We build small electric delivery vans and need a Type 2 vehicle charging inlet with its own cover, for the vans' AC charging.
It sits in a vertical body panel and is used daily, outdoors, by drivers in gloves.

1. It accepts any connector to IEC 62196-2 Type 2: single phase, 250 V, 32 A, 50 Hz. Between conductors, keep at least 5.5 mm through air and 6.3 mm over surfaces. Earth makes first, control pilot last. Fingers cannot reach live metal.
2. We need 20,000 a year, at no more than 20 euros each without cable.
3. It fixes to four closed M5 nuts on a 70 mm square. It goes in complete from outside, through an opening that it hides.
4. Fixed parts stay within a 130 mm circle on the panel. It stands out at most 45 mm when closed and reaches at most 155 mm behind the panel, cable aside. Mass without cable: at most 400 g.
5. A person may step on a plugged-in connector: 900 N downwards, 100 mm in front of the panel. Plugging and unplugging take up to 100 N, possibly all on one contact.
6. IP54 closed and with a connector in, from -30 to +50 °C. Rain that enters while it is open runs out and stays away from the wiring.
7. The cover opens and closes with one gloved hand, at no more than 40 N from the fingers. It cannot get lost, and survives a 100 N tug when open.
8. Two lamps, red for charging and green for complete, run from our 12 V signals through a separate 3.5 mm lead.
9. Our cable is 15 mm across, with three 6 mm² cores (5.5 mm over insulation) and two 0.5 mm² cores (1.9 mm). A 100 N pull on it must not reach the contacts.
10. A workshop can renew contacts and wiring without replacing the body.

---

Heights are measured from the insulator's front face, forwards positive. The panel's surface lies at -11.25 mm.

**1. What the loads amount to**
The step on the connector is the hard case: 900 N × 100 mm = 90 N m at the panel. Plugging puts up to 100 N on one pin. The power path carries 32 A continuously. At an assumed 0.5 milliohm per contact, each of the two live contacts loses 32² × 0.0005 = 0.5 W, so heat is modest but must be measured.

**2. A nylon body, with no metal in the shell**
The standard fixes the front: a 33.5 mm long insulator in a well 64.5 mm across at its floor. It must insulate and resist flame, so I choose PA6-GF30 V0. Flange and cap could be die-cast aluminium. Together they hold about 57 cm³, so aluminium of the same thickness adds about 57 × 1.3 = 74 g to a 367 g inlet and breaks the 400 g limit. They become nylon too.

**3. A twist cap on a cord**
A hinged flap needs a hinge, a spring and a latch. A 100 N tug at its far edge, some 90 mm out, puts 9 N m on the hinge. A cap on a 0.8 mm steel cord takes the tug as a plain pull and needs no spring or latch. Two lugs pass notches in a collar and turn 60° under its lip, overlapping it by 1.6 mm. The grip is a bar about 66 mm long, standing 14.5 mm proud, which the 45 mm limit allows.

**4. The lip that will not come out of a mould**
The tracks under the lip are 2 mm deeper than the lip's bore. In one piece with the well, they need a collapsing core. I split the body there. The flange's tracks open to the rear and a plain core forms them; the housing's rim then closes them. Screws would add pieces and another seal, so the two are welded ultrasonically: 0.4 mm of bite a side, 2.5 mm long, about 79 mm across. With the load 90 mm ahead, shear is 900 × 90 / (π × 39.4² × 2.5) = about 7 MPa. I expect such a weld to hold some 20 MPa, to be tested. The price is that flange and housing can only be replaced together.

**5. Pins that can be taken out**
Moulded-in pins would be cheap, but a worn one scraps the body. Each pin instead has a collar, held between the housing and a retainer that three screws fix from behind. Shafts are 6 mm for power and 3 mm for pilots, in silver-plated brass C260. This alloy crimps well, though it turns more slowly than leaded brass. Copper is not needed: 32 A / 28.3 mm² = 1.1 A/mm².
- Both live pins end in a moulded nylon tip 4 mm long, against fingers.
- The control pilot pin is 7 mm shorter than the others.
- L2 and L3 keep their bores but stay blind.

**6. Water in front, wires behind**
A 1 mm O-ring in a 0.75 mm gap seals each pin, a 25% squeeze. A 47 × 2 mm O-ring seals the retainer, and a silicone plug seals the cores. Potting would seal as well but rule out renewal. The well drains through a 4.5 mm bore at its lowest side, ahead of the rubber boot, so the drained water bypasses the wire space.

**7. The cable pulls on the body**
The seal plate behind the plug carries an arm with half a cable clamp. A saddle closes on it, and ribs bite 0.8 mm into the jacket. Pull runs through arm, plate and retainer into the housing. A tapering EPDM boot covers all this.

**8. Lamps in the space over the flat**
The connector's flat leaves room above the well for a circuit board laid along the axis. Red and green lenses share one shape, turned over for the other side, so one mould serves both.

**9. Through the panel from outside**
The opening is an 80 mm circle with notches for the drain spout and the clamp's worm. The tightest gap is 0.7 mm, at the spout. The 116 mm flange covers it all. Eight pads stop a 2 mm sponge gasket at 1.25 mm, so the screws clamp solid.

**Making, at 20,000 a year**
- Housing, flange, retainer, seal plate, saddle, cap and locking disc: injection moulding, with draft. Housing, flange and seal plate need slides.
- Lenses: moulding in polished cavities. Tips: moulded over the plated live pins.
- Pins: turned from bar, drilled, silver plated.
- Boot, spout, wire seal, cap seal: rubber moulding, with undercuts that strip.
- Gasket: die cut from self-adhesive sponge. Lamp board: etched and machine placed.
- Bought: O-rings, thread-forming screws, worm-drive clamp, cord, ferrules, shrink sleeves.

**Assembly**
1. Weld the flange to the housing; a key sets the angle. Bond in the lenses and the lamp board, with its lead.
2. Screw retainer, wire seal and seal plate together. Thread the cores through and crimp the pins on in front, because their collars cannot pass the sleeves. Draw them back and add the O-rings.
3. Push this insert in and drive its three screws. Fit the saddle and tie the lamp lead.
4. Fit boot, clamp, spout and gasket.
5. Lay the seal in the cap, weld in the locking disc, and crimp the cord to both eyes.
6. Gauge the pins; test insulation and leaks.

**Check against the brief**
1. Standard face: drawn to the standard, to be gauged.
   - Air gap: met. The closest collars are 6.5 mm apart, at least 6 mm with play, against 5.5 mm.
   - Surface path: met, about 9 mm between those collars, against 6.3 mm.
   - Order: missed for the proximity pin, met between earth, live and control pilot. The proximity pin's full diameter starts about 1 mm ahead of earth's, so whether earth makes before it depends on the connector's sockets, to be gauged. The proximity pin must be shortened until earth leads it in any standard connector; its length has to be worked out from the standard's sockets and checked against the standard's limits for the pin itself. Earth's full diameter starts 1.8 mm ahead of live metal, 1.5 mm with end play. The control pilot's tip is 3 mm behind live metal.
   - Finger safety and temperature rise: to be tested.
2. Cost: not costed. Pieces, moulds and assembly must be priced against the 20 euros before release. The split lip, the shared lens and the standard bought parts serve it.
3. Mounting: met, with 0.7 mm to spare in the opening.
4. Size: met, at 116 mm across (limit 130), 38 mm out (45) and 138 mm behind (155). Mass: met, 367 g of 400 g.
5. Step load: to be tested. The weak spot is the flange at the upper screws. Each takes about 90,000 / (2 × 75) = 600 N, 8 mm from the collar. If 27 mm of the plate shares it, a 4 mm plate would see 600 × 8 / 72 = 67 MPa, a thin margin for damp nylon. So the plate is 5 mm thick, which gives 67 × (4/5)² = 43 MPa and costs about 7 g. The extra lies on its back, because the cord needs the 1.4 mm gap between plate and eye.
   - Plugging and unplugging: met by calculation, with the live pins' tips still to be tested. All 100 N on one tip would press the nylon lock of a 3 mm stub with 100 / 2.54 = 39 MPa. Damp nylon yields not far above that, and a lost tip bares live metal. So the pin's stub is 3.5 mm thick, for 100 / 5.1 = 20 MPa, though this thins the nylon round it to 0.7 mm. Pushed in, an off-centre pin puts about 64 N on one retainer ear, 64 × 3.3 / 12.5 = 17 MPa. Pulled out, a pilot pin's collar bears on 5 mm² of the housing, 100 / 5 = 20 MPa.
6. IP54: to be tested, closed and with a connector in, at -30 and +50 °C. Draining: met on a vertical panel, as far as the spout. This empties behind the panel, so the van must lead the water on, which I have still to settle with you. If the panel leans back, water stays in the last 5 mm behind the drain and in the pin bores.
7. Cover effort: to be tested. I estimate 1.5 N m, or 25 N at each end of the grip. A tight cap may need 2.4 N m, which is right at 40 N, and higher friction would exceed it. Only friction and the seal's springback hold the cap shut, so it needs a vibration test. The seal's lip must be made to press less, and a detent in the tracks must then help to hold the cap; neither is drawn yet.
   - Tug: to be tested. A forward pull bends the flange's eye to about 59 MPa, too near the limit of damp nylon. The eye must grow forwards from 3 to 4 mm, for 59 × (3/4)² = 33 MPa; the crimps are unproven.
8. Lamps: provided; brightness to be tested.
9. Cable cores: met. The plug's passages narrow to 4.9 and 1.3 mm, so they grip cores of 5.5 and 1.9 mm. Pull: to be tested. The arm sees about 22 MPa; I estimate a grip of 300 N.
10. Renewal: met. Boot, lead tie and three screws release the wired insert.

I have yet to draw the shorter proximity pin, the thicker flange eye, the softer-pressing seal lip and the detent into the model that follows. They hold up the release.

design.py (build123d, millimetres) builds the pieces and their assembly, and ends with product, the parts list, where each made piece names the folder of its shop programs. Its other words: bodies: what moves as one, the first standing still; joins: how the copies of a body hold; joints: a tree, each at 0 in the pose drawn; after: joints that move first; holds_by: the pair that keeps a setting, or hand, or load; loose: taken away before the rest moves; stops: copies that meet at the end of a range; cables: drawn only; order: each copy with the way it comes from, and how far; show: about six seconds of the product at work; stands: false if it is held, hung or bolted down; mounted: what a wall, door or bench holds; slack: loose by nature, but captive; along: threaded on before the wire is fixed; part_of: the larger machine; in_place: wound, tied or threaded where it sits; carries: the load of its use; yearly: how many are made in a year; spec: the ratings, loads, sizes and flows of such a product; turn: leaves its place by turning; tools: tool points with their payload; harnesses: wires and cables with their ends, holds and runs, cut to length.

FILE: design.py
"""Type 2 vehicle charging inlet, single phase, 32 A, with a bayonet cap on a tether."""
from math import cos, radians, sin, tan

from build123d import *


# Inlet pieces: z = 0 is the insulator's face, +z points at the connector, +y at the flat.
DRAFT = 0.6
SLOPE = tan(radians(DRAFT))

# Mating face, IEC 62196-2 type 2 male
BLOCK_D, BLOCK_FOOT_D, BLOCK_L, BLOCK_FLAT, BLOCK_CORNER, BLOCK_EDGE = 50.7, 51.6, 33.5, 18.4, 13, 0.5
WELL_D, WELL_FLAT, WELL_CORNER, WELL_WALL, WELL_EDGE = 64.5, 25.3, 20, 2.2, 1.2
POWER_BORE, PILOT_BORE, BORE_DEPTH = 14.5, 10, 29
PE, L1, N, L2, L3, PP, CP = (0, 0), (-16, 0), (16, 0), (-8, -13.9), (8, -13.9), (-8, 11.2), (8, 11.2)
POWER, SPARE, PILOTS = [PE, L1, N], [L2, L3], [PP, CP]
POWER_PIN, PILOT_PIN, PIN_TIP_Z = 6, 3, -4
CP_SHORT = 7  # the control pilot makes last and breaks first

# Crimp barrels, pin seals and insulating tips
SEAT_Z, COLLAR_T, TAIL_L, FLOAT, END_FLOAT, TAIL_PLAY = -32.5, 2, 12, 0.2, 0.25, 0.9
POWER_COLLAR, POWER_TAIL, POWER_CUP, POWER_CUP_L = 9, 5.4, 3.6, 10
PILOT_COLLAR, PILOT_TAIL, PILOT_CUP, PILOT_CUP_L = 5.6, 2.6, 1.2, 6
PIN_CORD, GLAND_GAP, GLAND_L, GLAND_LEAD = 1, 0.75, 1.5, 0.4
SIGHT_D, SIGHT_UP, EDGE = 1, 1.5, 0.2
TIP_L, TIP_NOSE, STUB_NECK, STUB_NECK_L, STUB_D, STUB_L = 4, 3.2, 2.4, 1.5, 3.5, 2.5
PIN_L = PIN_TIP_Z - SEAT_Z
PE_NOSE, PILOT_NOSE = 2.2, 1.2

# Housing
DECK_R, DECK_Z, RIM_R, RIM_Z, RIM_BACK_Z = 36.8, 2, 39.6, 1.5, -2.5
BARREL_R, BARREL_BORE_R, BARREL_END_Z, BACK_Z, HOSE_BEAD, HOSE_BEAD_L = 35.5, 33.4, -47, -36, 0.8, 3
CORES = [(0, 14.8), (-18.4, -10.6), (18.4, -10.6), (0, -21.2), (-17, 10.5), (17, 10.5)]
CORE_D, CORE_L, SEAT_WALL, HOLLOW_Z = 3.4, 32.5, 1.1, -31.5
BOSS_AT, BOSS_D, BOSS_Z, SCREW_ANGLE = 30.5, 6.2, -44, 30
DRAIN_Z, DRAIN_D, NIPPLE_D, NIPPLE_L, NIPPLE_END = -26.5, 4.5, 7.4, 11.5, 43
BARB_D, BARB_TIP, BARB_L = 8.2, 6.6, 3
LENS_R, LENS_Y, LENS_IN, LENS_OUT, LENS_T, LENS_PLAY, LENS_EDGE = 36, 28.8, 1.2, 17.8, 1.8, 0.15, 0.3
LED_X, LENS_LAND, WINDOW_OUT, POCKET_W, POCKET_Z = 7.5, 1.4, 14, 34, -1.5
BOARD_W, BOARD_L, BOARD_T = 28.5, 34, 1

# Flange and bayonet
FLANGE_R, FLANGE_Z, FLANGE_BACK_Z, COLLAR_R, COLLAR_Z = 58, -5, -10, 41.5, 7
BOLT_PITCH, BOLT_D, SINK_D = 70, 6.4, 11.4
LIP_R, LIP_T, NOTCH_R, NOTCH_W, NOTCH_Y, NOTCH_SLANT, TWIST = 37, 2.5, 39, 42.5, 30, 60, 60
EYE_D, EYE_HOLE, EYE_AT, EYE_Z = 6, 2.5, 45.2, -3.6
EYE_T = 3
WELD_BITE, WELD_L, WELD_LEAD = 0.4, 2.5, 0.35  # the step that melts in an ultrasonic shear weld
WELD_Z, TRAP_R = 0.5, 38  # the flash trap ahead of the weld
KEY_ANGLE, KEY_W, KEY_H, KEY_PLAY = -30, 4, 3.6, 0.15
GASKET_R, GASKET_T, PAD_D, PAD_H, PAD_ANGLE = 56.5, 2, 7, 1.25, 9
CUTOUT_D, SPOUT_NOTCH_W, WORM_NOTCH_W, WORM_NOTCH_Y = 80, 12, 23, 48.5

# Retainer, wire seal, seal plate and cable clamp
RETAINER_R, RETAINER_T, CUP_R, CUP_END_Z = 27.2, 3, 24.8, -53
ORING_BORE, ORING_CORD, GROOVE_W, GROOVE_DEPTH = 47, 2, 2.6, 1.5
POST_AT, POST_D = 23.8, 6.4
SEAL_T, SEAL_ROOM, SEAL_CROWN, WIRE_GRIP, PLATE_T = 6, 5, 1, 0.6, 3
PLATE_Z = CUP_END_Z - PLATE_T
SCREW_D, SCREW_L, RETAINER_SCREW_L, SCREW_PILOT, SCREW_PLAY = 2.9, 13, 9.5, 2.5, 0.3
EAR_W, EAR_T, BOARD_STOP_W, BOARD_STOP_Y = 12, 2.5, 2, 29.5
ARM_FOOT_Y, ARM_EDGE_Y, ARM_WALL, TIE_Z, TIE_PITCH, TIE_SLOT = 20, 4.5, 2.5, -82, 6, (2, 4)
CRADLE_Z, CRADLE_W, CRADLE_H, CRADLE_L, SADDLE_T, SADDLE_PITCH = -104, 28.4, 10, 10, 6, 22
THROAT_D, THROAT_RIB, RIB_PITCH = 14.6, 0.6, 5
POWER_WIRE, PILOT_WIRE, CABLE_D, LEAD_D, JACKET_Z = 5.5, 1.9, 15, 3.5, -94

# Boot, clamp and drain spout
BOOT_WALL, BOOT_Z, BEAD, RISER, CLAMP_Z, CLAMP_W, CLAMP_T = 2, -32, 1.2, 4, -34.5, 9, 0.6
BOOT_END_Z = -149
HOSE_SEAT = [(BARREL_R, BARREL_END_Z + HOSE_BEAD_L), (BARREL_R + HOSE_BEAD, BARREL_END_Z + HOSE_BEAD_L - HOSE_BEAD, 0.6),
             (BARREL_R, BARREL_END_Z)]  # a bead behind the band keeps the boot on the barrel
STEPS = [(34 - 2.8 * k, -55 - 11 * k) for k in range(6)] + [(16, -129), (12.5, BOOT_END_Z)]  # radius, end
BOOT_GRIP, NECK_BORE, NECK_L, LEAD_BORE, LEAD_Y, WORM_TURN = 0.3, 13.8, 8, 3.2, 9.5, 4
SPOUT_AT, SPOUT_D, SPOUT_BORE, SPOUT_END_Z, CUFF_D, CUFF_L = 46.7, 10, 6.4, -44.5, 10.6, 5
SOCKET_D, SOCKET_BORE, SOCKET_L = 9.6, 7, 10.9

# Cap pieces: z = 0 is the skirt's rim, +z points at the grip, the lugs lie along y.
CAP_R, CAP_H, CAP_WALL, CAP_EYE_AT = 44.7, 9.5, 2.5, 46.5
GRIP_R, GRIP_WAIST, GRIP_FLANK, GRIP_WALL, GRIP_END_Z = 31.5, 9.5, 73, 2, 16
GRIP_Z, GRIP_FLAT, GRIP_ARCH = 24, 16, 40
DISC_R, DISC_H, DISC_WALL, DISC_EDGE, LUG_R, LUG_W, LUG_T = 36, 8, 2, 0.8, 38.6, 36, 2
SPIGOT_R, SPIGOT_H, SPIGOT_WALL, RING_R, RING_Z, RAMP_L, RAMP_H = 33.6, 7.5, 1.6, 34.9, 5.1, 8, 0.9
CAP_SEAL_T, SEAL_HEEL_R, SEAL_LIP_R = 2, 38, 39.8
SEAL_FOOT_T, SEAL_LIP_H = 0.8, 3.4

# Tether
CORD_D, SLEEVE_D, SLEEVE_L, LOOP_L, LOOP_R, LOOP_CLOSE = 0.8, 4.4, 15.5, 6, 2.2, 11
FERRULE_D, FERRULE_L = 2.8, 7

UP = (Align.CENTER, Align.CENTER, Align.MIN)
DOWN = (Align.CENTER, Align.CENTER, Align.MAX)


def profile(*corners):
    """A section in the XZ plane from corners (r, z), or (r, z, radius) where rounded."""
    with BuildSketch(Plane.XZ, mode=Mode.PRIVATE) as s:
        Polygon(*[c[:2] for c in corners], align=None)
        for c in corners:
            if len(c) == 3:
                fillet(s.vertices().sort_by_distance((*c[:2], 0))[0], c[2])
    return s.sketch


def polar(r, angles):
    return [(r * cos(radians(a)), r * sin(radians(a))) for a in angles]


BOSSES, POSTS = (polar(r, range(SCREW_ANGLE, 360, 120)) for r in (BOSS_AT, POST_AT))
PADS = [polar(BOLT_PITCH * cos(radians(45)), (a - PAD_ANGLE, a + PAD_ANGLE)) for a in range(45, 360, 90)]


def circles(z, *groups):
    """Circles at height z; a group is (diameter, centres)."""
    with BuildSketch(Plane.XY.offset(z), mode=Mode.PRIVATE) as s:
        for d, centres in groups:
            with Locations(*centres):
                Circle(d / 2)
    return s.sketch


def keyed(z, d, flat, corner, grow=0):
    """The type 2 outline: a circle with one flat."""
    with BuildSketch(Plane.XY.offset(z), mode=Mode.PRIVATE) as s:
        Circle(d / 2 + grow)
        with Locations((0, flat + grow + d / 2)):
            Rectangle(2 * d, d, mode=Mode.SUBTRACT)
        fillet(s.vertices().group_by(Axis.Y)[-1], corner + grow)
    return s.sketch


def lens_outline(side, grow=0, out=LENS_OUT):
    with BuildSketch(Plane.XY.offset(DECK_Z - LENS_T), mode=Mode.PRIVATE) as s:
        Circle(LENS_R + grow)
        with Locations((side * (LENS_IN + out) / 2, LENS_Y - grow)):
            Rectangle(out - LENS_IN + 2 * grow, LENS_R, align=(Align.CENTER, Align.MIN), mode=Mode.INTERSECT)
        fillet(s.vertices(), max(1.2 + grow, 0.8))
    return s.sketch


def key_outline(grow=0):
    with BuildSketch(Plane.XY.offset(RIM_Z), mode=Mode.PRIVATE) as s:
        with PolarLocations((DECK_R + TRAP_R) / 2 - 0.1, 1, KEY_ANGLE):
            Rectangle(TRAP_R - DECK_R + 4 * grow, KEY_W + 2 * grow)
    return s.sketch


def eye(z, r, centre, blend):
    """A tether eye that blends into a wall of radius r."""
    with BuildSketch(Plane.XY.offset(z), mode=Mode.PRIVATE) as s:
        Circle(r)
        with Locations((0, -r)):
            SlotCenterToCenter(2 * (centre - r), EYE_D, rotation=90)
        fillet(s.vertices().sort_by_distance((0, -r, 0))[:2], blend)
        Circle(r - 0.5, mode=Mode.SUBTRACT)
        with Locations((0, -centre)):
            Circle(EYE_HOLE / 2, mode=Mode.SUBTRACT)
    return s.sketch


def cup_outline(z, grow=0):
    """The inside of the retainer's cup, round its three screw posts."""
    with BuildSketch(Plane.XY.offset(z), mode=Mode.PRIVATE) as s:
        Circle(CUP_R + grow)
        with Locations(*POSTS):
            Circle(POST_D / 2 - grow, mode=Mode.SUBTRACT)
        fillet([v for v in s.vertices() if abs(v.Y) > 1 and Vector(v).length > CUP_R + grow - 0.01], 2 + grow)
    return s.sketch


def waist(z, grow=0):
    """The hollow of the cap's grip."""
    with BuildSketch(Plane.XY.offset(z), mode=Mode.PRIVATE) as s:
        Circle(GRIP_R + grow)
        with GridLocations(GRIP_WAIST + 2 * GRIP_FLANK, 0, 2, 1):
            Circle(GRIP_FLANK - grow, mode=Mode.SUBTRACT)
    return s.sketch


def make_housing():
    with BuildPart() as p:
        revolve(profile((0, DECK_Z), (DECK_R, DECK_Z), (DECK_R, RIM_Z), (TRAP_R, RIM_Z), (TRAP_R, WELD_Z), (RIM_R, WELD_Z), (RIM_R, RIM_BACK_Z),
                        (BARREL_R + 0.5, RIM_BACK_Z - 0.2, 0.6), (BARREL_R, BOOT_Z), *HOSE_SEAT,
                        (BARREL_BORE_R + SLOPE * (BACK_Z - BARREL_END_Z), BARREL_END_Z), (BARREL_BORE_R, BACK_Z), (0, BACK_Z)))
        # Bosses for the retainer's screws, outside the seals
        with BuildSketch(Plane.XY.offset(BACK_Z)):
            with PolarLocations(BARREL_R, 3, SCREW_ANGLE):
                SlotCenterToCenter(2 * (BARREL_R - BOSS_AT), BOSS_D)
            Circle(BARREL_R - 1, mode=Mode.INTERSECT)
            add(circles(0, (SCREW_PILOT - 0.15, BOSSES)), mode=Mode.SUBTRACT)
        extrude(amount=BOSS_Z - BACK_Z, taper=DRAFT)
        # Drain nipple with a hose barb
        with Locations(Plane.XZ.offset(NIPPLE_END) * Pos(0, DRAIN_Z)):
            Cone(BARB_D / 2, BARB_TIP / 2, BARB_L, align=DOWN)
            with Locations((0, 0, -BARB_L)):
                Cylinder(NIPPLE_D / 2, NIPPLE_L - BARB_L, align=DOWN)
            Cone(DRAIN_D / 2, DRAIN_D / 2 + 0.15, NIPPLE_L, align=DOWN, mode=Mode.SUBTRACT)
        # Well, insulator and its seven bores
        depth = BLOCK_L + DECK_Z
        extrude(keyed(DECK_Z, WELL_D, WELL_FLAT, WELL_CORNER, SLOPE * depth), -depth, taper=DRAFT, mode=Mode.SUBTRACT)
        fillet(p.faces().sort_by(Axis.Z)[-1].inner_wires()[0].edges(), WELL_EDGE)
        loft([keyed(-BLOCK_L, BLOCK_FOOT_D, BLOCK_FLAT + SLOPE * BLOCK_L, BLOCK_CORNER), keyed(0, BLOCK_D, BLOCK_FLAT, BLOCK_CORNER)], ruled=True)
        fillet(p.faces().sort_by_distance((0, 0, 0))[0].edges(), BLOCK_EDGE)
        for d, centres in (POWER_BORE, POWER + SPARE), (PILOT_BORE, PILOTS):
            with Locations(*centres):
                Cone(d / 2 - SLOPE * BORE_DEPTH / 2, d / 2 + SLOPE * BORE_DEPTH / 2, BORE_DEPTH, align=DOWN, mode=Mode.SUBTRACT)
        # The back is hollowed round walled pin seats; L2 and L3 stay blind
        seats = (POWER_COLLAR + 2 * FLOAT, POWER + SPARE), (PILOT_COLLAR + 2 * FLOAT, PILOTS)
        with BuildSketch(Plane.XY.offset(BACK_Z)):
            add(keyed(0, BLOCK_D, BLOCK_FLAT, BLOCK_CORNER, -WELL_WALL))
            add(circles(0, *[(d + 2 * SEAT_WALL, centres) for d, centres in seats]), mode=Mode.SUBTRACT)
            with Locations(*PILOTS):
                Rectangle(PILOT_PIN, PILOT_BORE, align=(Align.CENTER, Align.MIN), mode=Mode.SUBTRACT)
        extrude(amount=HOLLOW_Z - BACK_Z, taper=1, mode=Mode.SUBTRACT)
        extrude(circles(BACK_Z, *seats), SEAT_Z - BACK_Z, taper=1, mode=Mode.SUBTRACT)
        # Each pin passes its floor through an O-ring, which its collar keeps in the gland
        for d, centres in (POWER_PIN, POWER), (PILOT_PIN, PILOTS):
            with Locations((0, 0, SEAT_Z)), Locations(*centres):
                Cone(d / 2 + PIN_CORD, d / 2 + GLAND_GAP, GLAND_LEAD, align=UP, mode=Mode.SUBTRACT)
                Cylinder(d / 2 + GLAND_GAP, GLAND_L, align=UP, mode=Mode.SUBTRACT)
                Cylinder((d + FLOAT) / 2, -SEAT_Z, align=UP, mode=Mode.SUBTRACT)
        # A key enters the flange before the weld begins
        extrude(key_outline(), KEY_H, taper=1)
        # Cores lighten the insulator
        extrude(circles(BACK_Z, (CORE_D, CORES)), CORE_L, taper=DRAFT, mode=Mode.SUBTRACT)
        # Pocket of the indicator board, over the well's flat
        with BuildSketch(Plane.XY.offset(BACK_Z)):
            Circle(BARREL_BORE_R)
            add(keyed(0, WELL_D, WELL_FLAT, WELL_CORNER, WELL_WALL), mode=Mode.SUBTRACT)
            Rectangle(POCKET_W, 2 * BARREL_R, mode=Mode.INTERSECT)
        extrude(amount=POCKET_Z - BACK_Z, taper=DRAFT, mode=Mode.SUBTRACT)
        # Lens pockets, with a ledge round each light window
        for side in (-1, 1):
            extrude(lens_outline(side, LENS_PLAY), LENS_T, mode=Mode.SUBTRACT)
            extrude(lens_outline(side, -LENS_LAND, WINDOW_OUT), POCKET_Z - DECK_Z + LENS_T, mode=Mode.SUBTRACT)
    return p.part


def make_flange():
    """Flange and collar; the housing's rim is welded into it ultrasonically from behind."""
    with BuildPart() as p:
        revolve(profile((RIM_R + 0.2, FLANGE_BACK_Z), (FLANGE_R, FLANGE_BACK_Z), (FLANGE_R - 0.1, FLANGE_Z, 0.6),
                        (COLLAR_R + 0.2, FLANGE_Z, 0.6), (COLLAR_R, COLLAR_Z, 0.6), (LIP_R, COLLAR_Z), (LIP_R + 0.1, RIM_Z),
                        (RIM_R - WELD_BITE, RIM_Z), (RIM_R - WELD_BITE, WELD_Z - WELD_L), (RIM_R + 0.1, WELD_Z - WELD_L - WELD_LEAD)))
        extrude(key_outline(KEY_PLAY), KEY_H + KEY_PLAY, taper=1, mode=Mode.SUBTRACT)
        # Two notches with slanted ends pass the cap's lugs
        with BuildSketch(Plane.XY.offset(RIM_Z)):
            with Locations((0, NOTCH_Y)):
                Trapezoid(NOTCH_W, COLLAR_R - NOTCH_Y, NOTCH_SLANT, align=(Align.CENTER, Align.MIN))
            mirror(about=Plane.XZ)
            Circle(NOTCH_R, mode=Mode.INTERSECT)
        extrude(amount=COLLAR_Z - RIM_Z, taper=DRAFT, mode=Mode.SUBTRACT)
        # Tracks under the lip; their end walls stop the twist
        with BuildSketch(Plane.XY.offset(RIM_Z)):
            for angle in (TWIST / 2, TWIST):
                Rectangle(LUG_W, 2 * COLLAR_R, rotation=-angle)
            Circle(NOTCH_R, mode=Mode.INTERSECT)
        extrude(amount=COLLAR_Z - LIP_T - RIM_Z, taper=DRAFT, mode=Mode.SUBTRACT)
        extrude(eye(EYE_Z, COLLAR_R, EYE_AT, 1), EYE_T)
        # Holes for four ISO 10642 M5 screws
        with Locations((0, 0, FLANGE_Z)), GridLocations(BOLT_PITCH, BOLT_PITCH, 2, 2):
            CounterSinkHole(BOLT_D / 2, SINK_D / 2, counter_sink_angle=90)
        # Pads beside each screw bear on the panel and limit the gasket's squeeze
        extrude(circles(FLANGE_BACK_Z, *[(PAD_D, pair) for pair in PADS]), -PAD_H, taper=5)
    return p.part


def make_gasket():
    """It lies all round each screw. Its opening is the panel's cut-out, whose notches pass the spout and the clamp's worm."""
    with BuildPart() as p:
        with BuildSketch():
            Circle(GASKET_R)
            Circle(CUTOUT_D / 2, mode=Mode.SUBTRACT)
            SlotCenterPoint((0, -SPOUT_AT / 2), (0, -SPOUT_AT), SPOUT_NOTCH_W, mode=Mode.SUBTRACT)
            RectangleRounded(WORM_NOTCH_W, WORM_NOTCH_Y, 2, align=(Align.CENTER, Align.MIN), mode=Mode.SUBTRACT)
            for a, b in PADS:
                SlotCenterPoint((Vector(a) + Vector(b)) / 2, a, PAD_D + 1, mode=Mode.SUBTRACT)
        extrude(amount=GASKET_T)
    return p.part


def make_lens():
    """One shape for both colours: turned over, it fits the other pocket."""
    with BuildPart() as p:
        extrude(lens_outline(1), LENS_T)
        fillet(p.faces().filter_by(Axis.Z).edges(), LENS_EDGE)
    return p.part


def make_board():
    with BuildPart() as p:
        with BuildSketch():
            RectangleRounded(BOARD_W, BOARD_L, 1, align=(Align.CENTER, Align.MAX))
        extrude(amount=BOARD_T)
    return p.part


def pin(nose, d, collar, tail, cup, cup_l):
    """Shaft, collar and crimp barrel with its sight hole; z = 0 is the collar's front."""
    end = -COLLAR_T - TAIL_L
    with BuildPart() as p:
        revolve(profile(*nose, (d / 2, 0), (collar / 2, 0), (collar / 2, -COLLAR_T), (tail / 2, -COLLAR_T), (tail / 2, end + EDGE),
                        (tail / 2 - EDGE, end), (cup / 2, end), (cup / 2, end + cup_l), (0, end + cup_l + 0.3 * cup)))
        with Locations(Plane.YZ * Pos(0, end + cup_l - SIGHT_UP)):
            Cylinder(SIGHT_D / 2, tail, align=UP, mode=Mode.SUBTRACT)
    return p.part


POWER_SIZES = (POWER_PIN, POWER_COLLAR, POWER_TAIL, POWER_CUP, POWER_CUP_L)
PILOT_SIZES = (PILOT_PIN, PILOT_COLLAR, PILOT_TAIL, PILOT_CUP, PILOT_CUP_L)


def make_earth_pin():
    return pin([(0, PIN_L), (POWER_PIN / 2, PIN_L, PE_NOSE)], *POWER_SIZES)


def make_live_pin():
    z = PIN_L - TIP_L
    return pin([(0, z + STUB_L), (STUB_D / 2, z + STUB_L), (STUB_D / 2, z + STUB_NECK_L), (STUB_NECK / 2, z + STUB_NECK_L),
                (STUB_NECK / 2, z), (POWER_PIN / 2, z)], *POWER_SIZES)


def make_proximity_pin():
    return pin([(0, PIN_L), (PILOT_PIN / 2, PIN_L, PILOT_NOSE)], *PILOT_SIZES)


def make_pilot_pin():
    return pin([(0, PIN_L - CP_SHORT), (PILOT_PIN / 2, PIN_L - CP_SHORT, PILOT_NOSE)], *PILOT_SIZES)


def make_tip():
    z = PIN_L - TIP_L
    with BuildPart() as p:
        revolve(profile((0, z), (POWER_PIN / 2, z), (POWER_PIN / 2 - 0.05, z + TIP_L / 2, 1), (TIP_NOSE / 2, PIN_L, 0.5), (0, PIN_L)))
        add(make_live_pin(), mode=Mode.SUBTRACT)
    return p.part


def make_retainer():
    floor_z, collar_z, seal_z = BACK_Z - RETAINER_T, SEAT_Z - COLLAR_T - END_FLOAT, CUP_END_Z + SEAL_ROOM
    sleeves = (POWER_COLLAR, POWER + SPARE), (PILOT_COLLAR, PILOTS)
    with BuildPart() as p:
        revolve(profile((0, BACK_Z), (RETAINER_R - 0.1, BACK_Z), (RETAINER_R, BOSS_Z), (RETAINER_R - 0.1, CUP_END_Z), (0, CUP_END_Z)))
        # Three ears put the screws where a driver passes the seal plate
        with BuildSketch(Plane.XY.offset(BOSS_Z)):
            with PolarLocations(BOSS_AT, 3, SCREW_ANGLE):
                Rectangle(EAR_W, EAR_W)
                Circle((SCREW_D + SCREW_PLAY) / 2, mode=Mode.SUBTRACT)
            Circle(BARREL_BORE_R - 0.1, mode=Mode.INTERSECT)
        extrude(amount=-EAR_T)
        # Two ribs keep the indicator board in its pocket
        with BuildSketch(Plane.XY.offset(BOSS_Z)):
            with GridLocations(2 * BOARD_W / 3, 0, 2, 1):
                Rectangle(BOARD_STOP_W, BOARD_STOP_Y, align=(Align.CENTER, Align.MIN))
        extrude(amount=BACK_Z - BOSS_Z, taper=DRAFT)
        loft([cup_outline(CUP_END_Z), cup_outline(floor_z, -0.25)], mode=Mode.SUBTRACT)
        # Sleeves back the pins' collars and shroud their tails up to the wire seal
        extrude(circles(BACK_Z, *sleeves), collar_z - BACK_Z, taper=DRAFT)
        extrude(circles(floor_z, *sleeves), seal_z - floor_z, taper=DRAFT)
        extrude(circles(seal_z, (POWER_TAIL + TAIL_PLAY, POWER + SPARE), (PILOT_TAIL + TAIL_PLAY, PILOTS)),
                collar_z - seal_z, taper=DRAFT, mode=Mode.SUBTRACT)
        # O-ring groove
        with BuildSketch(Plane.XY.offset(BACK_Z)):
            Circle(ORING_BORE / 2 + GROOVE_W)
            Circle(ORING_BORE / 2, mode=Mode.SUBTRACT)
        extrude(amount=-GROOVE_DEPTH, mode=Mode.SUBTRACT)
        extrude(circles(CUP_END_Z, (SCREW_PILOT, POSTS)), floor_z - CUP_END_Z, taper=DRAFT, mode=Mode.SUBTRACT)
    return p.part


def make_wire_seal():
    """Crowned at its rim and in each passage, so that it leads in and seals on a line."""
    with BuildPart() as p:
        loft([cup_outline(0, SEAL_CROWN), cup_outline(SEAL_T / 2, -SEAL_CROWN)])
        for d, centres in (POWER_WIRE, POWER), (PILOT_WIRE, PILOTS):
            with Locations(*centres):
                Cone((d - WIRE_GRIP) / 2, (d + WIRE_GRIP) / 2, SEAL_T / 2, align=UP, mode=Mode.SUBTRACT)
        mirror(about=Plane.XY)
    return p.part


def channel(z, width, top):
    """A section of the seal plate's arm."""
    with BuildSketch(Plane.XY.offset(z), mode=Mode.PRIVATE) as s:
        with Locations((0, ARM_EDGE_Y)):
            Rectangle(width, top - ARM_EDGE_Y, align=(Align.CENTER, Align.MIN))
            Trapezoid(width - 2 * ARM_WALL, top - ARM_EDGE_Y - ARM_WALL, 89, align=(Align.CENTER, Align.MIN), mode=Mode.SUBTRACT)
    return s.sketch


def throat():
    """The room of the cable in its clamp; two ribs bite the jacket."""
    with BuildPart(mode=Mode.PRIVATE) as p:
        Cylinder(THROAT_D / 2, CRADLE_L)
        with Locations((0, 0, -RIB_PITCH / 2), (0, 0, RIB_PITCH / 2)):
            Torus(THROAT_D / 2, THROAT_RIB, mode=Mode.SUBTRACT)
    return p.part


def make_seal_plate():
    """It keeps the wire seal in, and its arm carries the cradle of the cable clamp."""
    arm_z = CRADLE_Z + CRADLE_L / 2
    with BuildPart() as p:
        with BuildSketch(Plane.XY.offset(arm_z)):
            RectangleRounded(CRADLE_W, 2 * CRADLE_H, 3)
        extrude(amount=-CRADLE_L, taper=DRAFT)
        split(bisect_by=Plane.XZ, keep=Keep.BOTTOM)
        add(Pos(0, 0, CRADLE_Z) * throat(), mode=Mode.SUBTRACT)
        with Locations(Plane.XZ * Pos(0, CRADLE_Z)), GridLocations(SADDLE_PITCH, 0, 2, 1):
            Cone(SCREW_PILOT / 2 - 0.1, SCREW_PILOT / 2, CRADLE_H - 2, align=DOWN, mode=Mode.SUBTRACT)
        loft([channel(arm_z, CRADLE_W, CRADLE_H), channel(PLATE_Z, CRADLE_W + 1, ARM_FOOT_Y)], ruled=True)
        # Slots for the tie of the lamp lead, which runs outside the arm
        with Locations((0, 0, TIE_Z)), GridLocations(TIE_PITCH, 0, 2, 1):
            Box(TIE_SLOT[0], 2 * ARM_FOOT_Y, TIE_SLOT[1], mode=Mode.SUBTRACT)
        extrude(circles(CUP_END_Z, (2 * RETAINER_R - 0.2, [PE])), -PLATE_T, taper=1)
        extrude(circles(CUP_END_Z, (POWER_WIRE + 1, POWER), (PILOT_WIRE + 1, PILOTS), (SCREW_D + SCREW_PLAY, POSTS),
                        (2 * LEAD_D, [(0, CUP_R + LEAD_D)])), -PLATE_T, mode=Mode.SUBTRACT)
    return p.part


def make_saddle():
    with BuildPart() as p:
        with BuildSketch(Plane.XZ):
            RectangleRounded(CRADLE_W, CRADLE_L, 2)
        extrude(amount=CRADLE_H + 1, taper=1)
        with BuildSketch():
            Rectangle(2 * CRADLE_W, 2 * SADDLE_T)
            Circle(CRADLE_H)
        extrude(amount=CRADLE_L, both=True, mode=Mode.INTERSECT)
        add(throat(), mode=Mode.SUBTRACT)
        with Locations(Plane.XZ), GridLocations(SADDLE_PITCH, 0, 2, 1):
            Hole((SCREW_D + SCREW_PLAY) / 2)
    return p.part


def make_boot():
    seat_r, band_end = BARREL_R + BOOT_WALL, CLAMP_Z - CLAMP_W
    outside = [(seat_r + BEAD, BOOT_Z, 0.6), (seat_r + BEAD, CLAMP_Z + 0.5, 0.6), (seat_r, CLAMP_Z + 0.1), (seat_r, band_end - 0.1),
               (seat_r + BEAD, band_end - 0.5, 0.8), (seat_r + BEAD, BARREL_END_Z - 0.5, 2)]
    inside, start = [(r - BOOT_GRIP, *rest) for r, *rest in [(BARREL_R, BOOT_Z), *HOSE_SEAT]], BARREL_END_Z
    for r, end in STEPS:
        outside += [(r, start - RISER, 2), (r, end, 2)]
        inside += [(r - BOOT_WALL, start - RISER + 1), (r - BOOT_WALL, end + 1)]
        start = end
    # The neck seals on the cable and on the lamp lead
    inside[-1:] = [(r - BOOT_WALL, end + 2 * NECK_L), (NECK_BORE / 2, end + NECK_L), (NECK_BORE / 2, end)]
    with BuildPart() as p:
        revolve(profile(*outside, *inside[::-1]))
        extrude(circles(BOOT_END_Z, (LEAD_BORE, [(0, LEAD_Y)])), 3 * NECK_L, mode=Mode.SUBTRACT)
    return p.part


def make_spout():
    """An elbow; its origin is where the two bores meet."""
    r, bore, end = SPOUT_D / 2, SPOUT_BORE / 2, SPOUT_END_Z - DRAIN_Z
    with BuildPart() as p:
        revolve(profile((bore, end), (CUFF_D / 2, end, 0.8), (CUFF_D / 2, end + CUFF_L), (r, end + CUFF_L), (r, r, r - 1), (0, r),
                        (0, bore), (bore, bore, bore - 1)))
        # The socket that is stretched over the nipple
        with BuildSketch(Plane.XZ.offset(-SOCKET_L)):
            Circle(SOCKET_D / 2)
        extrude(until=Until.NEXT)
        with Locations(Plane.XZ):
            Cylinder(SOCKET_BORE / 2, SOCKET_L, align=DOWN, mode=Mode.SUBTRACT)
    return p.part


def grip(z, grow):
    """The arched bar on the cap, or its hollow."""
    top, end = GRIP_Z - GRIP_WALL + grow, GRIP_END_Z - GRIP_WALL + grow
    with BuildPart(mode=Mode.PRIVATE) as p:
        extrude(waist(z, grow - 0.3), GRIP_Z, taper=1)
        revolve(profile((0, 0), (DISC_R, 0), (DISC_R, end - 2), (GRIP_FLAT, top, GRIP_ARCH + grow), (0, top)), mode=Mode.INTERSECT)
    return p.part


def make_cap():
    seat_z = CAP_H - CAP_WALL
    with BuildPart() as p:
        revolve(profile((CAP_R - CAP_WALL, 0, 0.4), (CAP_R, 0), (CAP_R - 0.2, CAP_H, 1.5), (0, CAP_H), (0, DISC_H),
                        (SPIGOT_R - WELD_BITE, DISC_H), (SPIGOT_R - WELD_BITE, RING_Z + WELD_LEAD), (SPIGOT_R + 0.3, RING_Z),
                        (RING_R, RING_Z), (RING_R, seat_z), (CAP_R - CAP_WALL - 0.2, seat_z)))
        # The grip, hollow with a rib across its waist
        add(grip(CAP_H, GRIP_WALL))
        with BuildPart(mode=Mode.SUBTRACT):
            add(grip(DISC_H, 0))
            with BuildSketch(Plane.XY.offset(DISC_H)):
                Rectangle(2 * GRIP_WAIST, 1)
            extrude(amount=GRIP_Z, taper=-DRAFT, mode=Mode.SUBTRACT)
        extrude(eye(0, CAP_R - 0.1, CAP_EYE_AT, 1.8), EYE_T)
    return p.part


def make_locking_disc():
    with BuildPart() as p:
        # Two lugs with lead-in ramps
        extrude(profile((-LUG_W / 2, 0), (LUG_W / 2, 0), (LUG_W / 2, LUG_T - RAMP_H), (LUG_W / 2 - RAMP_L, LUG_T),
                        (RAMP_L - LUG_W / 2, LUG_T), (-LUG_W / 2, LUG_T - RAMP_H)), CAP_R, both=True)
        Cylinder(LUG_R, LUG_T, align=UP, mode=Mode.INTERSECT)
        # The disc's shoulder keeps the seal; its spigot is welded into the cap
        Cone(DISC_R, DISC_R - 0.1, CAP_H - CAP_WALL - CAP_SEAL_T, align=UP)
        Cylinder(SPIGOT_R, SPIGOT_H, align=UP)
        # The window's rim ends the weld's travel and leaves room for its flash
        extrude(waist(SPIGOT_H, 0.9), DISC_H - SPIGOT_H)
        loft([waist(0), waist(DISC_H, -SLOPE * DISC_H)], ruled=True, mode=Mode.SUBTRACT)
        fillet(p.faces().sort_by(Axis.Z)[0].inner_wires()[0].edges(), DISC_EDGE)
        # Cored out on both sides of the window
        with BuildSketch(Plane.XY.offset(DISC_H)) as s:
            with GridLocations(GRIP_WAIST + 2 * GRIP_FLANK, 0, 2, 1):
                Circle(GRIP_FLANK - DISC_WALL)
            Circle(SPIGOT_R - SPIGOT_WALL, mode=Mode.INTERSECT)
            fillet([v for v in s.vertices() if abs(v.Y) > 1], 1)
        extrude(amount=DISC_WALL - DISC_H, taper=1, mode=Mode.SUBTRACT)
    return p.part


def make_cap_seal():
    """A ring with a lip that the collar's rim bends back by 0.8; z = 0 lies on the cap."""
    outer = CAP_R - CAP_WALL - 0.3
    with BuildPart() as p:
        revolve(profile((RING_R, 0), (outer, 0), (outer, -SEAL_FOOT_T), (SEAL_HEEL_R + 0.6, -SEAL_FOOT_T, 0.3), (SEAL_LIP_R + 0.7, 0.6 - SEAL_LIP_H, 0.3),
                        (SEAL_LIP_R, -SEAL_LIP_H, 0.3), (SEAL_HEEL_R, -CAP_SEAL_T, 0.5), (RING_R, -CAP_SEAL_T)))
    return p.part


def make_clamp():
    """DIN 3017 worm-drive clamp."""
    r = BARREL_R + BOOT_WALL
    with BuildPart() as p:
        Cylinder(r + CLAMP_T, CLAMP_W)
        # Worm housing and screw
        with Locations((0, r + 1)):
            Box(14, 4, CLAMP_W)
        with Locations(Plane.YZ * Pos(r + 5, 0)):
            Cylinder(CLAMP_W / 2 - 0.2, 14)
        with BuildSketch(Plane.YZ):
            with Locations((r + 5, 0)):
                RegularPolygon(3.5, 6, major_radius=False)
        extrude(amount=13)
        Hole(r)
    return p.part


def make_oring(bore, cord):
    with BuildPart() as p:
        Torus((bore + cord) / 2, cord / 2)
    return p.part


def make_screw(d, length):
    with BuildPart() as p:
        revolve(profile((0, -length), (0.1 * d, -length), (d / 2, 0.8 * d - length), (d / 2, 0), (0.95 * d, 0), (0.95 * d, 0.48 * d),
                        (0.62 * d, 0.83 * d), (0, 0.83 * d)))
    return p.part


def make_tether_loop():
    """The cord's end, bent round the bar of an eye and crimped in a ferrule."""
    ferrule_z = LOOP_L + 2
    with BuildPart() as p:
        with BuildLine(Plane.XZ) as path:
            bend = CenterArc((0, 0), LOOP_R, 180 - LOOP_CLOSE, 180 + 2 * LOOP_CLOSE)
            leg = Line(bend @ 0 - bend % 0 * (ferrule_z + 0.2), bend @ 0)
            mirror(leg, Plane.YZ)
        with BuildSketch(Plane(path.wire() ^ 0)):
            Circle(CORD_D / 2)
        sweep()
        with Locations((0, 0, ferrule_z)):
            Cylinder(FERRULE_D / 2, FERRULE_L, align=UP)
    return p.part


def make_sleeve():
    with BuildPart() as p:
        revolve(profile((FERRULE_D / 2, 0), (FERRULE_D / 2 + 0.3, 0), (SLEEVE_D / 2, SLEEVE_L / 4, 8),
                        (SLEEVE_D / 2 - 0.2, SLEEVE_L), (FERRULE_D / 2, SLEEVE_L)))
    return p.part

TILT, ROLL = 18.1, 106
INLET = Pos(0, 0, FLANGE_R * cos(radians(TILT)) - FLANGE_BACK_Z * sin(radians(TILT))) * Rot(90 - TILT, 0, 0) * Rot(0, 0, ROLL)
CAP = Pos(72, 69.7, GRIP_Z) * Rot(0, 0, 30) * Rot(180, 0, 0)
BOARD = INLET * Pos(0, WELL_FLAT + WELL_WALL, BACK_Z + 0.2) * Rot(-90 - DRAFT, 0, 0)
# The tether's loops lie round the outer bar of each eye.
BAR, LEAN, SWIVEL = Pos(0, 0, (EYE_D + EYE_HOLE) / 4), 128, 200
INLET_LOOP = INLET * Pos(0, -EYE_AT, EYE_Z + EYE_T / 2) * Rot(0, 0, 50) * Rot(90, 0, 90) * BAR
CAP_LOOP = CAP * Pos(0, -CAP_EYE_AT, EYE_T / 2) * Rot(0, 0, 17) * Rot(90, 0, 90) * BAR * Rot(0, -LEAN, 0)
LOOPS = [INLET_LOOP, CAP_LOOP]

if __name__ == "__main__":
    lens, live_pin, tip, loop, sleeve = make_lens(), make_live_pin(), make_tip(), make_tether_loop(), make_sleeve()
    screw, short_screw = make_screw(SCREW_D, SCREW_L), make_screw(SCREW_D, RETAINER_SCREW_L)
    power_ring, pilot_ring = make_oring(POWER_PIN, PIN_CORD), make_oring(PILOT_PIN, PIN_CORD)
    assembly = Compound(children=[
        INLET * make_housing(),  # Housing-1
        INLET * make_flange(),  # Flange-1
        INLET * Pos(0, 0, FLANGE_BACK_Z - GASKET_T) * make_gasket(),  # Panel gasket-1
        INLET * lens,  # Red lens-1
        INLET * Pos(0, 0, 2 * DECK_Z - LENS_T) * Rot(0, 180, 0) * lens,  # Green lens-1
        BOARD * make_board(),  # Indicator board-1
        INLET * Pos(*PE, SEAT_Z) * make_earth_pin(),  # Earth pin-1
        *[INLET * Pos(*xy, SEAT_Z) * live_pin for xy in (L1, N)],  # Live pin
        *[INLET * Pos(*xy, SEAT_Z) * tip for xy in (L1, N)],  # Insulating tip
        INLET * Pos(*PP, SEAT_Z) * make_proximity_pin(),  # Proximity pin-1
        INLET * Pos(*CP, SEAT_Z) * make_pilot_pin(),  # Control pilot pin-1
        *[INLET * Pos(*xy, SEAT_Z + GLAND_L - PIN_CORD / 2) * power_ring for xy in POWER],  # Power pin O-ring
        *[INLET * Pos(*xy, SEAT_Z + GLAND_L - PIN_CORD / 2) * pilot_ring for xy in PILOTS],  # Pilot pin O-ring
        INLET * make_retainer(),  # Pin retainer-1
        INLET * Pos(0, 0, BACK_Z - GROOVE_DEPTH / 2) * make_oring(ORING_BORE, ORING_CORD),  # O-ring-1
        *[INLET * Pos(*xy, BOSS_Z - EAR_T) * Rot(180, 0, 0) * short_screw for xy in BOSSES],  # Retainer screw
        INLET * Pos(0, 0, CUP_END_Z + SEAL_ROOM / 2) * make_wire_seal(),  # Wire seal-1
        INLET * make_seal_plate(),  # Seal plate-1
        *[INLET * Pos(*xy, PLATE_Z) * Rot(180, 0, 0) * screw for xy in POSTS],  # Plate screw
        INLET * Pos(0, 0, CRADLE_Z) * make_saddle(),  # Cable saddle-1
        *[INLET * Pos(side * SADDLE_PITCH / 2, -SADDLE_T, CRADLE_Z) * Rot(90, 0, 0) * screw for side in (-1, 1)],  # Saddle screw
        INLET * make_boot(),  # Boot-1
        INLET * Pos(0, 0, CLAMP_Z - CLAMP_W / 2) * Rot(0, 0, WORM_TURN) * make_clamp(),  # Boot clamp-1
        INLET * Pos(0, -SPOUT_AT, DRAIN_Z) * make_spout(),  # Drain spout-1
        CAP * make_cap(),  # Cap-1
        CAP * make_locking_disc(),  # Locking disc-1
        CAP * Pos(0, 0, CAP_H - CAP_WALL) * make_cap_seal(),  # Cap seal-1
        *[place * loop for place in LOOPS],  # Tether loop
        *[place * Pos(0, 0, LOOP_L) * sleeve for place in LOOPS],  # Tether sleeve
    ])


def at(place, *point):
    return list((place * Pos(*point)).position)


def way(place, *direction):
    return list(((place * Pos(*direction)).position - place.position).normalized())


FRONT, REAR, BELOW = way(INLET, 0, 0, 1), way(INLET, 0, 0, -1), way(INLET, 0, -1, 0)

LOCKED = INLET * Pos(0, 0, COLLAR_Z - LIP_T - LUG_T) * Rot(0, 0, 180 - TWIST)
SWING_AXIS = (LOCKED.z_axis.direction - CAP.z_axis.direction).cross(LOCKED.x_axis.direction - CAP.x_axis.direction).normalized()
PUSH = (LOCKED.position - CAP.position).dot(SWING_AXIS) / Vector(REAR).dot(SWING_AXIS)
SWING = SWING_AXIS.cross(CAP.z_axis.direction).get_signed_angle(SWING_AXIS.cross(LOCKED.z_axis.direction), SWING_AXIS) % 360
CHORD = LOCKED.position - Vector(REAR) * PUSH - CAP.position
PIVOT = CAP.position + CHORD / 2 + SWING_AXIS.cross(CHORD) / (2 * tan(radians(SWING / 2)))

# The cable goes on to the vehicle's charger and controller
CONDUCTORS = [("L1", "Live pin-1", L1, "6 mm2 silicone brown", 32), ("N", "Live pin-2", N, "6 mm2 silicone blue", 32),
              ("PE", "Earth pin-1", PE, "6 mm2 silicone green-yellow", 0), ("PP", "Proximity pin-1", PP, "0.5 mm2 silicone grey", 0.02),
              ("CP", "Control pilot pin-1", CP, "0.5 mm2 silicone white", 0.02)]
CORE_CUT = {"L1": 52, "N": 52, "PE": 50, "PP": 53, "CP": 53}
LAMP_LEADS = [("RED", "red"), ("GND", "black"), ("GREEN", "green")]
ARM_SLOPE = (ARM_FOOT_Y - CRADLE_H) / (PLATE_Z - CRADLE_Z - CRADLE_L / 2)
TIE_Y = ARM_FOOT_Y + ARM_SLOPE * (TIE_Z - PLATE_Z) + LEAD_D / 2 + 0.1
NYLON, BLACK = "PA6-GF30 V0", "#3a383b plastic"
product = {
    "name": "Type 2 vehicle charging inlet",
    "yearly": 20000,
    "pieces": {
        "Housing": {"folder": "housing", "material": NYLON, "finish": BLACK},
        "Flange": {"folder": "flange", "material": NYLON, "finish": BLACK},
        # Self-adhesive closed-cell EPDM sponge
        "Panel gasket": {"folder": "gasket", "material": "foam", "finish": "black rubber"},
        # The lenses are of a diffusing grade, bedded in elastic polyurethane adhesive
        "Red lens": {"folder": "lens", "material": "PC", "finish": "#d03c28 plastic"},
        "Green lens": {"folder": "lens", "material": "PC", "finish": "#2a9c7c plastic"},
        "Indicator board": {"folder": "board", "material": "FR4"},
        "Earth pin": {"folder": "earth_pin", "material": "brass C260", "finish": "silver"},
        "Live pin": {"folder": "live_pin", "material": "brass C260", "finish": "silver"},
        "Insulating tip": {"folder": "tip", "material": "PA6 V0", "finish": BLACK},
        "Proximity pin": {"folder": "proximity_pin", "material": "brass C260", "finish": "silver"},
        "Control pilot pin": {"folder": "pilot_pin", "material": "brass C260", "finish": "silver"},
        "Pin retainer": {"folder": "retainer", "material": NYLON, "finish": BLACK},
        "Wire seal": {"folder": "wire_seal", "material": "silicone", "finish": "orange rubber"},
        "Seal plate": {"folder": "seal_plate", "material": NYLON, "finish": BLACK},
        "Cable saddle": {"folder": "saddle", "material": NYLON, "finish": BLACK},
        "Boot": {"folder": "boot", "material": "rubber EPDM", "finish": "black rubber"},
        "Drain spout": {"folder": "spout", "material": "rubber EPDM", "finish": "black rubber"},
        "Cap": {"folder": "cap", "material": NYLON, "finish": BLACK},
        "Locking disc": {"folder": "locking_disc", "material": NYLON, "finish": BLACK},
        # Translucent silicone of 50 Shore A: the lip presses with about 26 N, and about 1.5 N m turn the cap
        "Cap seal": {"folder": "cap_seal", "material": "silicone", "finish": "#93a0b0 plastic"},
        "O-ring": {"bought": f"ORING {ORING_BORE}x{ORING_CORD}", "material": "rubber EPDM"},
        "Power pin O-ring": {"bought": f"ORING {POWER_PIN}x{PIN_CORD}", "material": "silicone"},
        "Pilot pin O-ring": {"bought": f"ORING {PILOT_PIN}x{PIN_CORD}", "material": "silicone"},
        "Retainer screw": {"bought": f"TAPPING {SCREW_D}x{RETAINER_SCREW_L}"},
        "Plate screw": {"bought": f"TAPPING {SCREW_D}x{SCREW_L}"},
        "Saddle screw": {"bought": f"TAPPING {SCREW_D}x{SCREW_L}"},
        "Boot clamp": {"bought": "worm-drive hose clamp DIN 3017 60-80 x 9", "material": "stainless steel 304", "finish": "stainless steel", "grams": 20},
        "Tether loop": {"bought": "wire rope 0.8 mm, loop with crimp ferrule", "material": "stainless steel 304", "finish": "stainless steel", "grams": 0.4},
        "Tether sleeve": {"bought": "heat-shrink sleeve 6/2 x 16", "material": "LDPE", "finish": "black plastic", "grams": 0.1},
    },
    "bodies": {"inlet": ["Housing-1"], "seal": ["Cap seal-1"], "cap": ["Cap-1", "Locking disc-1"], "tether end": ["Tether loop-2", "Tether sleeve-2"]},
    # The sleeves are shrunk onto their ferrules, and the spout is stretched over a barb
    "joins": [["Flange-1", "Housing-1", "weld"], ["Panel gasket-1", "Flange-1", "glue"],
              ["Red lens-1", "Housing-1", "glue"], ["Green lens-1", "Housing-1", "glue"], ["Indicator board-1", "Housing-1", "glue"],
              ["Insulating tip-1", "Live pin-1", "overmould"], ["Insulating tip-2", "Live pin-2", "overmould"],
              ["Boot clamp-1", "Boot-1", "clamp"], ["Boot-1", "Housing-1", "clamp"], ["Drain spout-1", "Housing-1", "press"],
              ["Locking disc-1", "Cap-1", "weld"], ["Tether loop-1", "Flange-1", "linked"],
              ["Tether sleeve-1", "Tether loop-1", "press"], ["Tether sleeve-2", "Tether loop-2", "press"]],
    # The seal's springback holds the lugs under the lip; twist 0 is locked.
    "joints": [{"name": "fit", "type": "turn-slide", "on": "inlet", "moves": "seal", "at": PIVOT, "axis": REAR, "about": SWING_AXIS,
                "range": {"slide": [0, PUSH], "turn": [0, SWING]}, "after": {"swivel": SWIVEL}, "loose": True},
               {"name": "twist", "type": "hinge", "on": "seal", "moves": "cap", "at": CAP.position, "axis": way(CAP, 0, 0, 1), "range": [0, TWIST],
                "after": {"swivel": SWIVEL, "fit.turn": SWING, "fit.slide": PUSH}, "holds_by": ["Locking disc-1", "Flange-1"]},
               {"name": "swivel", "type": "hinge", "on": "cap", "moves": "tether end", "at": CAP_LOOP.position, "axis": way(CAP_LOOP, 0, 1, 0),
                "range": [0, SWIVEL], "after": {"fit.turn": 0, "fit.slide": 0}, "slack": True}],
    "stops": [{"joint": "twist", "at": 0, "between": ["Locking disc-1", "Flange-1"]}],
    "cables": [{"d": CORD_D, "finish": "blackened steel", "through": [
        ["inlet", at(INLET_LOOP, 0, 0, LOOP_L + FERRULE_L), way(INLET_LOOP, 0, 0, 1)],
        ["inlet", at(INLET_LOOP, 0, 0, LOOP_L + SLEEVE_L), way(INLET_LOOP, 0, 0, 1)],
        ["inlet", at(INLET_LOOP, -12, 0, LOOP_L + SLEEVE_L + 10), way(INLET_LOOP, -1, 0, 0)],
        ["tether end", at(CAP_LOOP, 0, 0, LOOP_L + 2 * SLEEVE_L), way(CAP_LOOP, 0, 0, -1)],
        ["tether end", at(CAP_LOOP, 0, 0, LOOP_L + FERRULE_L), way(CAP_LOOP, 0, 0, -1)]]}],
    "harnesses": [{
        "name": "Inlet cable", "after": "Earth pin-1",
        "ends": {**{net: {"on": "Pin retainer-1", "drawn": copy, "by": "crimp contact", "at": at(INLET, *xy, SEAT_Z - COLLAR_T - TAIL_L), "out": REAR,
                          "fitted_in_place": True} for net, copy, xy, *_ in CONDUCTORS},
                 "jacket": {"by": "strip", "at": at(INLET, 0, 0, JACKET_Z), "along": REAR},
                 "vehicle": {"by": "open", "at": at(INLET, 0, 0, BOOT_END_Z - 6), "out": FRONT}},
        "holds": {"clamp": {"by": "Cable saddle-1", "at": at(INLET, 0, 0, CRADLE_Z), "along": REAR, "after": "Cable saddle-1"},
                  "neck": {"by": "Boot-1", "at": at(INLET, 0, 0, BOOT_END_Z + 4), "along": REAR, "after": "Boot-1"}},
        # The earth wire has more slack than the live wires
        "runs": [*[[net, CORE_CUT[net], at(INLET, *xy, PLATE_Z - 2), "jacket"] for net, _, xy, *_ in CONDUCTORS],
                 ["jacket", 9, "clamp", 41, "neck", 10, "vehicle"]],
        "wires": [[net, f"{net}.1", f"jacket.{net}", wire, amps] for net, _, _, wire, amps in CONDUCTORS],
        "cables": [{"kind": "3x6+2x0.5 silicone cable", "d": CABLE_D, "from": "jacket", "to": "vehicle",
                    "cores": [[net, net, net, wire, amps] for net, _, _, wire, amps in CONDUCTORS]}]}, {
        # The 12 V lamps have a jacketed lead of their own, on a latching plug
        "name": "Lamp lead", "after": "Indicator board-1",
        "ends": {"lamps": {"board": "Indicator board-1", "ref": "J1"},
                 "controller": {"by": "open", "at": at(INLET, 0, LEAD_Y, BOOT_END_Z - 6), "out": FRONT}},
        "holds": {"tie": {"tie": "Seal plate-1", "at": at(INLET, 0, TIE_Y, TIE_Z), "along": way(INLET, 0, -ARM_SLOPE, -1), "after": "Retainer screw-1"},
                  "neck": {"by": "Boot-1", "at": at(INLET, 0, LEAD_Y, BOOT_END_Z + 4), "along": REAR, "after": "Boot-1"}},
        "runs": [["lamps", 47, at(INLET, 0, RETAINER_R + 2.3, CUP_END_Z), "tie", 64, at(INLET, 0, CRADLE_H + 2.3, CRADLE_Z), "neck", 10, "controller"]],
        "cables": [{"kind": "3x0.14 cable", "d": LEAD_D, "from": "lamps", "to": "controller",
                    "cores": [[net, str(k), str(k), colour, 0.01] for k, (net, colour) in enumerate(LAMP_LEADS, 1)]}]}],
    # On the bench the cores are threaded through plate, seal and retainer, crimped in their pins and drawn back; the insert then goes in as one.
    # The tips are moulded on, and the sleeves are threaded on the cord before crimping
    "order": [{"put": ["Housing-1"]},
              {"put": ["Flange-1"], "from": FRONT, "travel": 20},
              {"put": ["Red lens-1", "Green lens-1"], "from": FRONT, "travel": 15},
              {"put": ["Indicator board-1"], "from": REAR, "travel": 50},
              *[{"group": f"tipped pin {k}", "steps": [{"put": [f"Live pin-{k}"]}, {"put": [f"Insulating tip-{k}"], "from": FRONT, "travel": 10}]} for k in (1, 2)],
              {"group": "insert", "steps": [
                  {"put": ["Pin retainer-1"]},
                  {"put": ["Wire seal-1"], "from": REAR, "travel": 15},
                  {"put": ["Seal plate-1"], "from": REAR, "travel": 15},
                  {"put": ["Plate screw-1", "Plate screw-2", "Plate screw-3"], "from": REAR, "travel": 70},
                  {"put": ["@tipped pin 1"], "from": FRONT, "travel": 50},
                  {"put": ["@tipped pin 2"], "from": FRONT, "travel": 50},
                  {"put": ["Earth pin-1", "Proximity pin-1", "Control pilot pin-1"], "from": FRONT, "travel": 50},
                  {"put": ["O-ring-1", "Power pin O-ring-1", "Power pin O-ring-2", "Power pin O-ring-3", "Pilot pin O-ring-1", "Pilot pin O-ring-2"],
                   "from": FRONT, "travel": 40}]},
              {"put": ["@insert"], "from": REAR, "travel": 50},
              {"put": ["Retainer screw-1", "Retainer screw-2", "Retainer screw-3"], "from": REAR, "travel": 80},
              {"put": ["Cable saddle-1"], "from": BELOW, "travel": 60},
              {"put": ["Saddle screw-1", "Saddle screw-2"], "from": BELOW, "travel": 70},
              {"put": ["Boot-1"], "from": REAR, "travel": 85},
              {"put": ["Boot clamp-1"], "from": REAR, "travel": 125},
              {"put": ["Drain spout-1"], "from": BELOW, "travel": 25},
              {"put": ["Panel gasket-1"], "from": REAR, "travel": 145},
              {"group": "cap", "steps": [{"put": ["Cap-1"]}, {"put": ["Cap seal-1"], "from": [0, 0, 1], "travel": 15},
                                         {"put": ["Locking disc-1"], "from": [0, 0, 1], "travel": 15}]},
              {"put": ["@cap"], "from": [1, 0, 0], "travel": 60},
              {"put": ["Tether loop-1", "Tether loop-2"], "in_place": "threaded"},
              *[{"put": [f"Tether sleeve-{k}"], "from": way(place, 0, 0, 1), "travel": 20} for k, place in enumerate(LOOPS, 1)]],
    "show": [{"light": True, "seconds": 1.5}, {"move": {"fit.turn": SWING, "twist": TWIST, "swivel": SWIVEL}, "seconds": 2.5},
             {"move": {"fit.slide": PUSH}, "seconds": 1}, {"move": {"twist": 0}, "seconds": 1.2}],
    "stands": False, "mounted": ["Flange-1"], "part_of": "electric vehicle",
    "carries": [{"on": ["Earth pin-1", "Live pin-1", "Live pin-2"], "newtons": 100, "way": REAR}],
    "spec": {"mates": [["Housing-1", "type 2 male", at(INLET, 0, 0, -BLOCK_L), FRONT], ["Flange-1", f"holes {BOLT_PITCH}"]],
             "volts": 250, "amps": 32, "hz": 50, "ka": 10, "watts_lost": 2, "ip": "IP54", "grams": 367,
             "swap": {"pull": FRONT, "grip": "Cap-1", "release": "twist", "live": False, "tools": False},
             "loads": [{"on": "Housing-1", "newtons": 900, "way": BELOW, "at": at(INLET, 0, -WELL_D / 2, 0)},
                       {"on": "Seal plate-1", "newtons": 100, "way": REAR, "at": at(INLET, 0, THROAT_D / 2, CRADLE_Z)},
                       {"on": "Flange-1", "newtons": 100, "way": FRONT, "at": at(INLET_LOOP, 0, 0, 0)}],
             "flows": [{"of": "water", "bar": 0, "in": at(INLET, 0, -WELL_D / 2 - 1, DRAIN_Z), "out": at(INLET, 0, -SPOUT_AT, SPOUT_END_Z + 1), "bore": 4}]},
}
